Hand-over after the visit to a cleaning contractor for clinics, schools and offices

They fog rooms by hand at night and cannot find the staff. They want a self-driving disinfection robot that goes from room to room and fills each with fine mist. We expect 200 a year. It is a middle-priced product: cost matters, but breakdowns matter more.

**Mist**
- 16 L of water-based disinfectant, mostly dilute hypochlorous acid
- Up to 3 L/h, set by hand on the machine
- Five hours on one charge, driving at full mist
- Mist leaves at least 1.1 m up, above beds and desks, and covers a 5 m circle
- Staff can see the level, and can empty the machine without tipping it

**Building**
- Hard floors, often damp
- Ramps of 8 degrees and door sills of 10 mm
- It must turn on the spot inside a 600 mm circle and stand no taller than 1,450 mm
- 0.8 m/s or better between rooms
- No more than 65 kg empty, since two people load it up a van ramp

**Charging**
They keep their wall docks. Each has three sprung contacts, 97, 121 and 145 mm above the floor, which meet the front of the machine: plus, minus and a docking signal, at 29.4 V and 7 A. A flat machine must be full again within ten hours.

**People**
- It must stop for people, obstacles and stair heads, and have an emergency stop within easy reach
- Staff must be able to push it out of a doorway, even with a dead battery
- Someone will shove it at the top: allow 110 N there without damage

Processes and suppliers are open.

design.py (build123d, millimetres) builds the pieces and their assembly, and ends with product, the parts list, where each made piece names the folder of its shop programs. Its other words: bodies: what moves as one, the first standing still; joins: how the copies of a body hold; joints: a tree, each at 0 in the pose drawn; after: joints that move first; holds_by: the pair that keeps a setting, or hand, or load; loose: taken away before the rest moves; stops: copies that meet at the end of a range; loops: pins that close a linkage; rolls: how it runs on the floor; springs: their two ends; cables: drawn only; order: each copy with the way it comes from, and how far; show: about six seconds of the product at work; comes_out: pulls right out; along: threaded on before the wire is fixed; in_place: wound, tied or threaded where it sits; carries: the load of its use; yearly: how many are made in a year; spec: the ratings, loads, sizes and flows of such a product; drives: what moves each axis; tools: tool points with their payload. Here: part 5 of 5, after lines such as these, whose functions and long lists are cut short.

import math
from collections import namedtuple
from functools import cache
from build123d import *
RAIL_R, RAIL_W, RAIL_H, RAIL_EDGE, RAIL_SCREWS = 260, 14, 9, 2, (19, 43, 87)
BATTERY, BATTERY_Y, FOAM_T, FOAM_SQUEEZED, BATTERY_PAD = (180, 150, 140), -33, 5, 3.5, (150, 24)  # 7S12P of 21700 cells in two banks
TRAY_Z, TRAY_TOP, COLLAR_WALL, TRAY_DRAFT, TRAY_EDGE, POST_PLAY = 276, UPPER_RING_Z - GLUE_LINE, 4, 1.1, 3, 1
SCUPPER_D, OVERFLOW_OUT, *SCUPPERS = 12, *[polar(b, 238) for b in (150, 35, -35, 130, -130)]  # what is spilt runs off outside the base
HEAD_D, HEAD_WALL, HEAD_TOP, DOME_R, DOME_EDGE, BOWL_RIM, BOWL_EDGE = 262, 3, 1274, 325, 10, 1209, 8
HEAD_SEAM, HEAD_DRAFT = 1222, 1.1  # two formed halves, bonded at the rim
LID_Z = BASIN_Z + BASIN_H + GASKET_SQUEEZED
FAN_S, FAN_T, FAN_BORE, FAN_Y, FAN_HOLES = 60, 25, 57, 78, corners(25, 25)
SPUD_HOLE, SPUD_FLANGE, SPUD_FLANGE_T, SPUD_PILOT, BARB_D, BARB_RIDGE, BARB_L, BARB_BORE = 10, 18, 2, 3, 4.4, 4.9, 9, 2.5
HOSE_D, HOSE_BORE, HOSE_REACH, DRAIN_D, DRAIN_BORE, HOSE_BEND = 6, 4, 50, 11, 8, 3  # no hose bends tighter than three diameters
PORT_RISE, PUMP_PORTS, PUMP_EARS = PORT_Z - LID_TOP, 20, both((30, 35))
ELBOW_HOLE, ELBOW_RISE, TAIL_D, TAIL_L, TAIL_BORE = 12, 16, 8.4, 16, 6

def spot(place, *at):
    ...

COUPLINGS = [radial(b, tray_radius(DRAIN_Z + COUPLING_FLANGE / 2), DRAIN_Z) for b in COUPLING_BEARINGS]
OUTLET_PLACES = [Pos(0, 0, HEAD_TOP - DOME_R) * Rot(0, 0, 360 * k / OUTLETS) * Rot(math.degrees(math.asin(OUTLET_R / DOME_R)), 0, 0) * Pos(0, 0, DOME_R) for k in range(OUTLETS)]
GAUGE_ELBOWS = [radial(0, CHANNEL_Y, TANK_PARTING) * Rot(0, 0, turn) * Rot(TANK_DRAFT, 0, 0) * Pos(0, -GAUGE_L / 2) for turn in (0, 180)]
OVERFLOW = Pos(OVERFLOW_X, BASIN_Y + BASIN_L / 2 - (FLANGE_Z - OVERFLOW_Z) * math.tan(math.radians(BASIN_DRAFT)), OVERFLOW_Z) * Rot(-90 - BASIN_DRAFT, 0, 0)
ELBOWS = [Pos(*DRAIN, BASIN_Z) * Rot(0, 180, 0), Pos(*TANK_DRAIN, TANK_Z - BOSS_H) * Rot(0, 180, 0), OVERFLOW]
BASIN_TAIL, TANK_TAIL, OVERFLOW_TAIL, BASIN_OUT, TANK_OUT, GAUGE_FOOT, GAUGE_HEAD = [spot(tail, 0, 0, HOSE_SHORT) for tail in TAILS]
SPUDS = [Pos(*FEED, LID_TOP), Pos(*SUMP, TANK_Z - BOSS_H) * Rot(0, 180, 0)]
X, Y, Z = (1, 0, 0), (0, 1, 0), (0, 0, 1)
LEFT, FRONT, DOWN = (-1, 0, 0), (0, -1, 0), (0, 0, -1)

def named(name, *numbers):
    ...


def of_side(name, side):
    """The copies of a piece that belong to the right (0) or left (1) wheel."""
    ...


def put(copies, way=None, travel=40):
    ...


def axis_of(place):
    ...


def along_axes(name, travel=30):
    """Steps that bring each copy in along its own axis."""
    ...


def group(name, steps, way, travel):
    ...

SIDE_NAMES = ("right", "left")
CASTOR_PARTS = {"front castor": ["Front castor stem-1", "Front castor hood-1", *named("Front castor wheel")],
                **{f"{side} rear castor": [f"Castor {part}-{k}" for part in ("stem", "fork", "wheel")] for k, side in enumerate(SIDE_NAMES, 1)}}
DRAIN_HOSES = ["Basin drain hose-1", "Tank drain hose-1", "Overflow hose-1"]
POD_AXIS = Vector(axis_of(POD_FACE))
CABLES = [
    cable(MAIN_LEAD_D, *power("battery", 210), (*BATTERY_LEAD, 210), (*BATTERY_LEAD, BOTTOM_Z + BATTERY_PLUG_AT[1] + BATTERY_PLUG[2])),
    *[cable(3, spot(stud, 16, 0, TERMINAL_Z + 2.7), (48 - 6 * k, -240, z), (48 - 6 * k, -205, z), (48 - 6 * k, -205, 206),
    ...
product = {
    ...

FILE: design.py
    # Battery, 21 to 29.4 V, 50 A peak -> power board, which draws 42 A with both motors at their peak and full mist.
    #   Charging, 29.4 V 7 A: two strips, or the rear socket, each behind its diodes -> 10 A fuse -> battery. The third strip tells the motion board that it has docked; lights, lidar and computer then sleep until the pack is full. The mist relay opens too; a touch on a bumper closes it for a minute, for the gauge lamp alone.
    #     The cord's plug grounds the socket's third pin: that holds both relays open and the brakes on, whatever the motion board asks, and tells it so.
    #   Drive rail, 30 A peak: 40 A fuse -> drive relay -> motor driver -> each hub motor (phases, Hall sensors, encoder and brake in one lead).
    #   Mist rail, 10 A: 15 A fuse -> mist relay -> right cable post -> converter, 24 V 7.5 A -> mist board -> 10 A fuse -> atomizer.
    #     Behind it, one 0.5 A fuse -> fan, gauge lamp and controller; another -> the basin's upper float -> pump. The board reads the knob, the tank's level and the basin's lower float.
    #     Where the window hides the level, it flashes the gauge lamp: once for each litre left, or for each that still goes in.
    #   Logic, 1 A: 3 A fuse -> main switch -> both converters and the stop loop.
    #     12 V 2 A -> computer -> lidar and USB socket (5 V from its ports), router (Ethernet), motion board (serial).
    #       -> motion board -> three sonars (5 V), five cliff sensors, both ribbon switches, both light rings, motor driver (CAN, enable), mist board (serial).
    #       It drives the gates of relays, brakes and lights at 5 V.
    #     5 V 0.4 A -> router.
    #   Stop loop: the button's first contact feeds both relay coils and the precharge of both rails. The motion board reads it, drops the driver's enable,
    #     and closes the relays again only on a new start, with the rails charged. It stops at a touch or a drop.
    #   Speeds: the motion board brakes at 1.5 m/s2, which keeps the rear castors down, and holds the robot to
    #     0.3 m/s while it mists, maps, or is within 2 m of a stair head (it stops in 45; the cliff sensors lead the front castor by 58 and the tyres by 143);
    #     0.1 m/s backward, and within 0.5 m of what lidar or sonars see (a touch sets the brakes, which stop it in 5 of the rail's 7); 1 m/s only on a mapped, clear way.
    #     A sill is taken at 0.3 m/s, which carries the full robot over it on a damp floor; stopped before one, it backs off first.
    #   Brakes, 0.75 A: 2 A fuse -> the button's second contact -> driver's brake terminals -> both motors. Unpowered they hold 12 N m; 74 kg on 8 degrees ask 8.3.
    #     The motion board lifts them at 24 V and holds them, and the relays, at half of it. While the release button is held, one pole bridges the stop button's contact
    #     and the other grounds the coils: the brakes are free with the stop latched or the main switch off, and the drives stay dead.
    #     With the pack flat or out, the hand release frees them. Each start tries the brakes with the motors, and is refused while they slip.
    # On the power and motion boards, plugs of one series and pin count have one pin-out. The XT60 and XT30 plugs under the top plate are angled.
    # The leads end in keyed plugs and are tied to adhesive mounts; only the plugs between base, wet module and housing are drawn
    "cables": CABLES,
    "order": [
        put("Bottom plate-1"), put("Hoop-1", Z), *along_axes("Cliff sensor"), *along_axes("Cliff sensor nut", 50),
        *[put(copy, Z) for copy in (*named("Castor bracket"), "Front castor bracket-1")], *along_axes("Bracket screw"),
        *[put(parts, DOWN, 100) for parts in CASTOR_PARTS.values()], *along_axes("Castor nut"),
        put(named("Frame rib"), Z, 60), *along_axes("Rib foot screw"),
        put(named("Guide rod"), Z), *along_axes("Rod foot screw"), put(named("Lower block"), Z, 190), put(named("Droop pad"), Z, 170),
        put(named("Bar saddle", 1, 2), Z), put("Anti-roll bar-1", Z), put(named("Bar saddle", 3, 4), Z), *along_axes("Saddle screw", 60),
        *[step for k, side in enumerate(SIDE_NAMES) for step in group(f"{side} wheel unit", [
            put(of_side("Carrier", k)), put(of_side("Ball bush", k), Z, 70),
            put([f"Hub stator-{k + 1}", f"Hub brake-{k + 1}", f"Hub rotor-{k + 1}", f"Tyre-{k + 1}", *of_side("Hub bearing", k)], DOWN, 30),
            put(of_side("Axle cap", k), DOWN), put(of_side("Cap screw", k), DOWN)], Z, 220)],
        put(named("Bar fork"), FRONT, 25), *along_axes("Fork screw"), put(named("Spring washer"), Z, 80), put(named("Spring"), Z, 80),
        *[step for k, side in enumerate(SIDE_NAMES) for step in group(f"{side} upper block", [
            put(of_side("Upper block", k)), put(of_side("Stop post", k), DOWN), put(of_side("Stop post screw", k), Z), put(of_side("Bump pad", k), DOWN)], Z, 80)],
        *along_axes("Rod head screw"), *along_axes("Rib head screw"),
        {"group": "guard", "steps": [put("Battery guard-1"), put(named("Guard standoff") + named("Guard nut"), DOWN), put(named("Battery pad"), DOWN)]},
        {"put": ["@guard"], "path": [[0, 0, 24], [0, -28, 0], [0, 0, 170]]}, *along_axes("Guard screw"),  # its feet pass in front of the forks
        put(["Power board-1", "Motion board-1", "Router-1"], Z, 80), *along_axes("Board screw"), *along_axes("Router screw"),
        *group("lower shelf", [put("Lower shelf-1"), put(named("Lower shelf nut"), DOWN)], Z, 190), *along_axes("Shelf screw"), put("Motor driver-1", Z, 130), *along_axes("Driver screw"), *along_axes("Shelf spacer"),
        *group("upper shelf", [put("Upper shelf-1"), put(named("Upper shelf nut"), DOWN)], Z, 80), *along_axes("Spacer screw"), put("Computer-1", Z, 80), *along_axes("Computer screw"),
        *[step for k in (1, 2, 3) for step in [{"group": f"contact {k}", "steps": [put(f"Charging strip-{k}"), put(f"Strip stud-{k}", Y)]}]],
        *group("front", [put("Front shell-1"), *[put(f"@contact {k}", FRONT) for k in (1, 2, 3)], *along_axes("Strip nut"), *along_axes("Ring terminal"), *along_axes("Terminal nut"),
                         put("LED strip-1", FRONT, 260), put("Diffuser-1", FRONT, 260)], FRONT, 270),
        *group("rear", [put("Rear shell-1"), *group("switches", [
            put("Switch panel-1"), put(["Main switch-1", "Hand release-1", "USB socket-1"], Y), put("Charging socket-1", FRONT),
            put(["Main switch nut-1", "Hand release nut-1", "USB socket nut-1"], FRONT), put("Charging socket nut-1", Y)], FRONT, 40), *along_axes("Switch panel screw"),
                        put("LED strip-2", Y, 260), put("Diffuser-2", Y, 260)], Y, 270),
        *along_axes("Shell screw"), *along_axes("Skirt screw"), *along_axes("Sonar bezel"), *along_axes("Sonar"),
        put("Rub rail-1", FRONT, 270), put("Rub rail-2", Y, 270), *along_axes("Rail screw"),
        {"put": named("Ribbon"), "in_place": "threaded"},  # drawn in from the rail's end before that is screwed down
        # Every lead in the base is plugged in from above before the top plate goes on. The harness plugs pass the bare posts and the deck; bushes and bungs go round the leads afterwards
        *group("top", [put("Top plate-1"), put(named("Slot post") + named("Cable post"), Z), *along_axes("Slot post screw"), *along_axes("Cable post screw"), put(named("Cable bush", 1, 2), DOWN),
                       put(["Lidar foot-1", "Lidar head-1"], Z), *along_axes("Lidar screw")], Z, 40), *along_axes("Top plate screw"),
        *group("deck", [put("Deck-1"), *along_axes("Dowel"), put(named("Deck stud"), DOWN), put("Collar tray-1", DOWN, 60), *along_axes("Tray screw"), *along_axes("Drain coupling", 40),
                        *[put(f"Drain coupling nut-{k}", -Vector(axis_of(at)), 30) for k, at in enumerate(COUPLINGS, 1)], put("Light band-1", Z)], Z, 40),
        *along_axes("Deck screw"), *along_axes("Deck rear screw"), put(["Right cable bung-1", "Left cable bung-1"], Z),
        put("Battery-1", DOWN, BATTERY[2] + 20), put("Battery hatch-1", DOWN), *along_axes("Hatch screw"),  # the chassis is wired dead, and gets its pack last

        *group("wet module", [
            put("Body frame-1"), *along_axes("Side nut", 15), *along_axes("Side washer", 15), *along_axes("Lip nut", 15), put(of_side("Wall standoff", 0), LEFT), put(of_side("Wall standoff", 1), X), put(named("Body foot"), DOWN),
            put(of_side("Harness plug", 0), LEFT), put(of_side("Harness plug", 1), X), put("Mist board-1", X), *along_axes("Mist board screw"), put("Converter-1", LEFT), *along_axes("Converter screw"),
            put(named("Basin post"), Z, 250), *along_axes("Basin post screw"),
            *group("tub", [put("Basin-1"), *group("ring", [put("Basin ring-1"), *along_axes("Ring nut")], DOWN, 150), put("Hose elbow-1", DOWN), put("Hose elbow-3", axis_of(OVERFLOW))], Z, 250),
            *along_axes("Ring screw"), put("Basin gasket-1", Z, 90),
            *group("fogger", [
                put("Basin lid-1"), put(["Riser-1", "Hose spud-1"], Z), put(["Baffle-1", *named("Hanger")], DOWN), put("Atomizer-1", DOWN), *along_axes("Atomizer screw"),
                put(["Gland seal-1", "Switch seal-1"], Z), put(["Gland-1", "Basin level switch-1"], Z, 80), put(["Fan frame-1", "Fan rotor-1"], Z), *along_axes("Fan screw", 40),
                put("Fan duct-1", Z, 60), *along_axes("Duct screw"), put("Pump-1", Z), *along_axes("Pump screw")], Z, 220),
            *along_axes("Lid sleeve"), *along_axes("Lid washer"), *along_axes("Basin screw"), put("Tank shelf-1", Z, 240), *along_axes("Tank shelf screw"),
            *group("tank", [put("Tank-1"), put(["Filler neck-1", "Switch boss-1"], Z), put(["Hose spud-2", "Hose elbow-2"], DOWN), put("Switch seal-2", Z), put("Tank level switch-1", Z, 200),
                            *[put(copy, axis_of(at)) for copy, at in zip(named("Hose elbow", 4, 5), GAUGE_ELBOWS)], put("Gauge float-1", Z, 20),
                            put("Strainer-1", Z, 70), *group("cap", [put("Filler cap-1"), put("Filler seal-1", DOWN)], Z, 40)], Z, 240)], Z, 130),
        {"put": [*named("Hose"), *DRAIN_HOSES, "Sight tube-1"], "in_place": "threaded"},  # bent by hand and pushed on at both ends, while the module is open all round
        {"put": named("Hose clip") + named("Drain clip"), "in_place": "threaded"},  # pinched open and slid along the hose
        put(named("Side bracket", 1, 2), Z, 130), *along_axes("Bracket washer"), *along_axes("Bracket nut"),
        put("LED strip-3", FRONT, 260), put("LED strip-4", Y, 260), put("Diffuser-3", FRONT, 260), put("Diffuser-4", Y, 260), put("Collar-1", Z, 420),
        *group("housing", [
            put("Housing wrap-1"), put("Ledge-1", DOWN), put(["Level window-1", "Gauge lamp-1"], Y), put("Duct seal-1", FRONT), put("Filter holder-1", Y), put("Air filter-1", Z, 70),
            *group("pod", [put("Stop pod-1"), put(["Stop button-1", "Stop button head-1"], POD_AXIS), put("Brake release button-1", POD_AXIS),
                           put(["Stop button nut-1", "Brake release button nut-1"], -POD_AXIS)], Y, 40), *along_axes("Pod screw"),
            put(named("Seam strip", 1, 2), X), put(named("Seam strip", 3, 4), LEFT), put("Side panel-1", X), put("Side panel-2", LEFT), put([*named("Tank pad"), "Well seal-1"], DOWN),
            *group("socket", [put("Mast socket-1"), put("Badge-1", FRONT), put("Plinth-1", DOWN), put("Riser seal-1", DOWN, 20)], Z, 40), *along_axes("Socket screw"),
            *group("control", [put("Control panel-1"), put(["Potentiometer-1", "Potentiometer shaft-1"], Y), put("Potentiometer nut-1", FRONT), put("Knob-1", FRONT),
                               put("Knob screw-1", DOWN, 25)], FRONT, 40)], Z, 380),
        *along_axes("Side bush"), *along_axes("Side screw", 40), put("Top cover-1", Z, 45), put("Top cover-2", Z, 45),
        *group("mast", [put("Head bowl-1"), put("Head neck-1", DOWN), put("Head band-1", Z), put("Head dome-1", Z), put("Mast-1", DOWN), put("Mast foot-1", DOWN),
                        put("Mast seal-1", DOWN)], Z, 45),  # screwed in by hand
    ],
    "show": [
        {"light": True, "move": {"knob": -150, "lidar": 720}, "seconds": 1},
        {"move": {"roll": 700, "lidar": 2880, "fan": 3600, "knob": 30}, "seconds": 2.5, "steady": True},
        {"move": {"right spring": 8, "lidar": 3600, "fan": 4680}, "seconds": 0.6},
        {"move": {"right spring": 0, "front castor": 180, "right rear castor": 180, "left rear castor": -180, "lidar": 4320, "fan": 5760}, "seconds": 0.6},
        {"move": {"roll": 0, "lidar": 6120, "fan": 8640}, "seconds": 2, "steady": True},
    ],
    "spec": {
        "grams": 55000,
        "size": [2 * RAIL_R, 2 * RAIL_R, HEAD_TOP],
        "volts": 24, "watts": 240, "run_hours": 5,  # on the move, at full mist and with all lights on
        "loads": [{"on": "Head dome-1", "newtons": 110, "way": way, "at": [-way[0] * HEAD_D / 2, -way[1] * HEAD_D / 2, HEAD_SEAM + 10]} for way in (X, Y)],  # a shove that the mast must bear; a steady push of half as much tips the empty robot
        "flows": [{"of": "air", "bar": 0.001, "in": [0, FAN_Y, LID_Z - 5], "out": spot(OUTLET_PLACES[0], 0, 0, -HEAD_WALL), "bore": 15},
                  *[{"of": "water", "bar": 0.02, "in": spot(spud, 0, 0, -SPUD_PILOT), "out": spot(spud, 0, HOSE_REACH, PORT_RISE), "bore": BARB_BORE} for spud in SPUDS],
                  *[{"of": "water", "bar": 0.04, "in": spot(elbow, 0, 0, -SPUD_PILOT), "out": out, "bore": TAIL_BORE} for elbow, out in zip(ELBOWS, (BASIN_OUT, TANK_OUT, (*OVERFLOW_OUT, TRAY_Z)))]],
    },
}
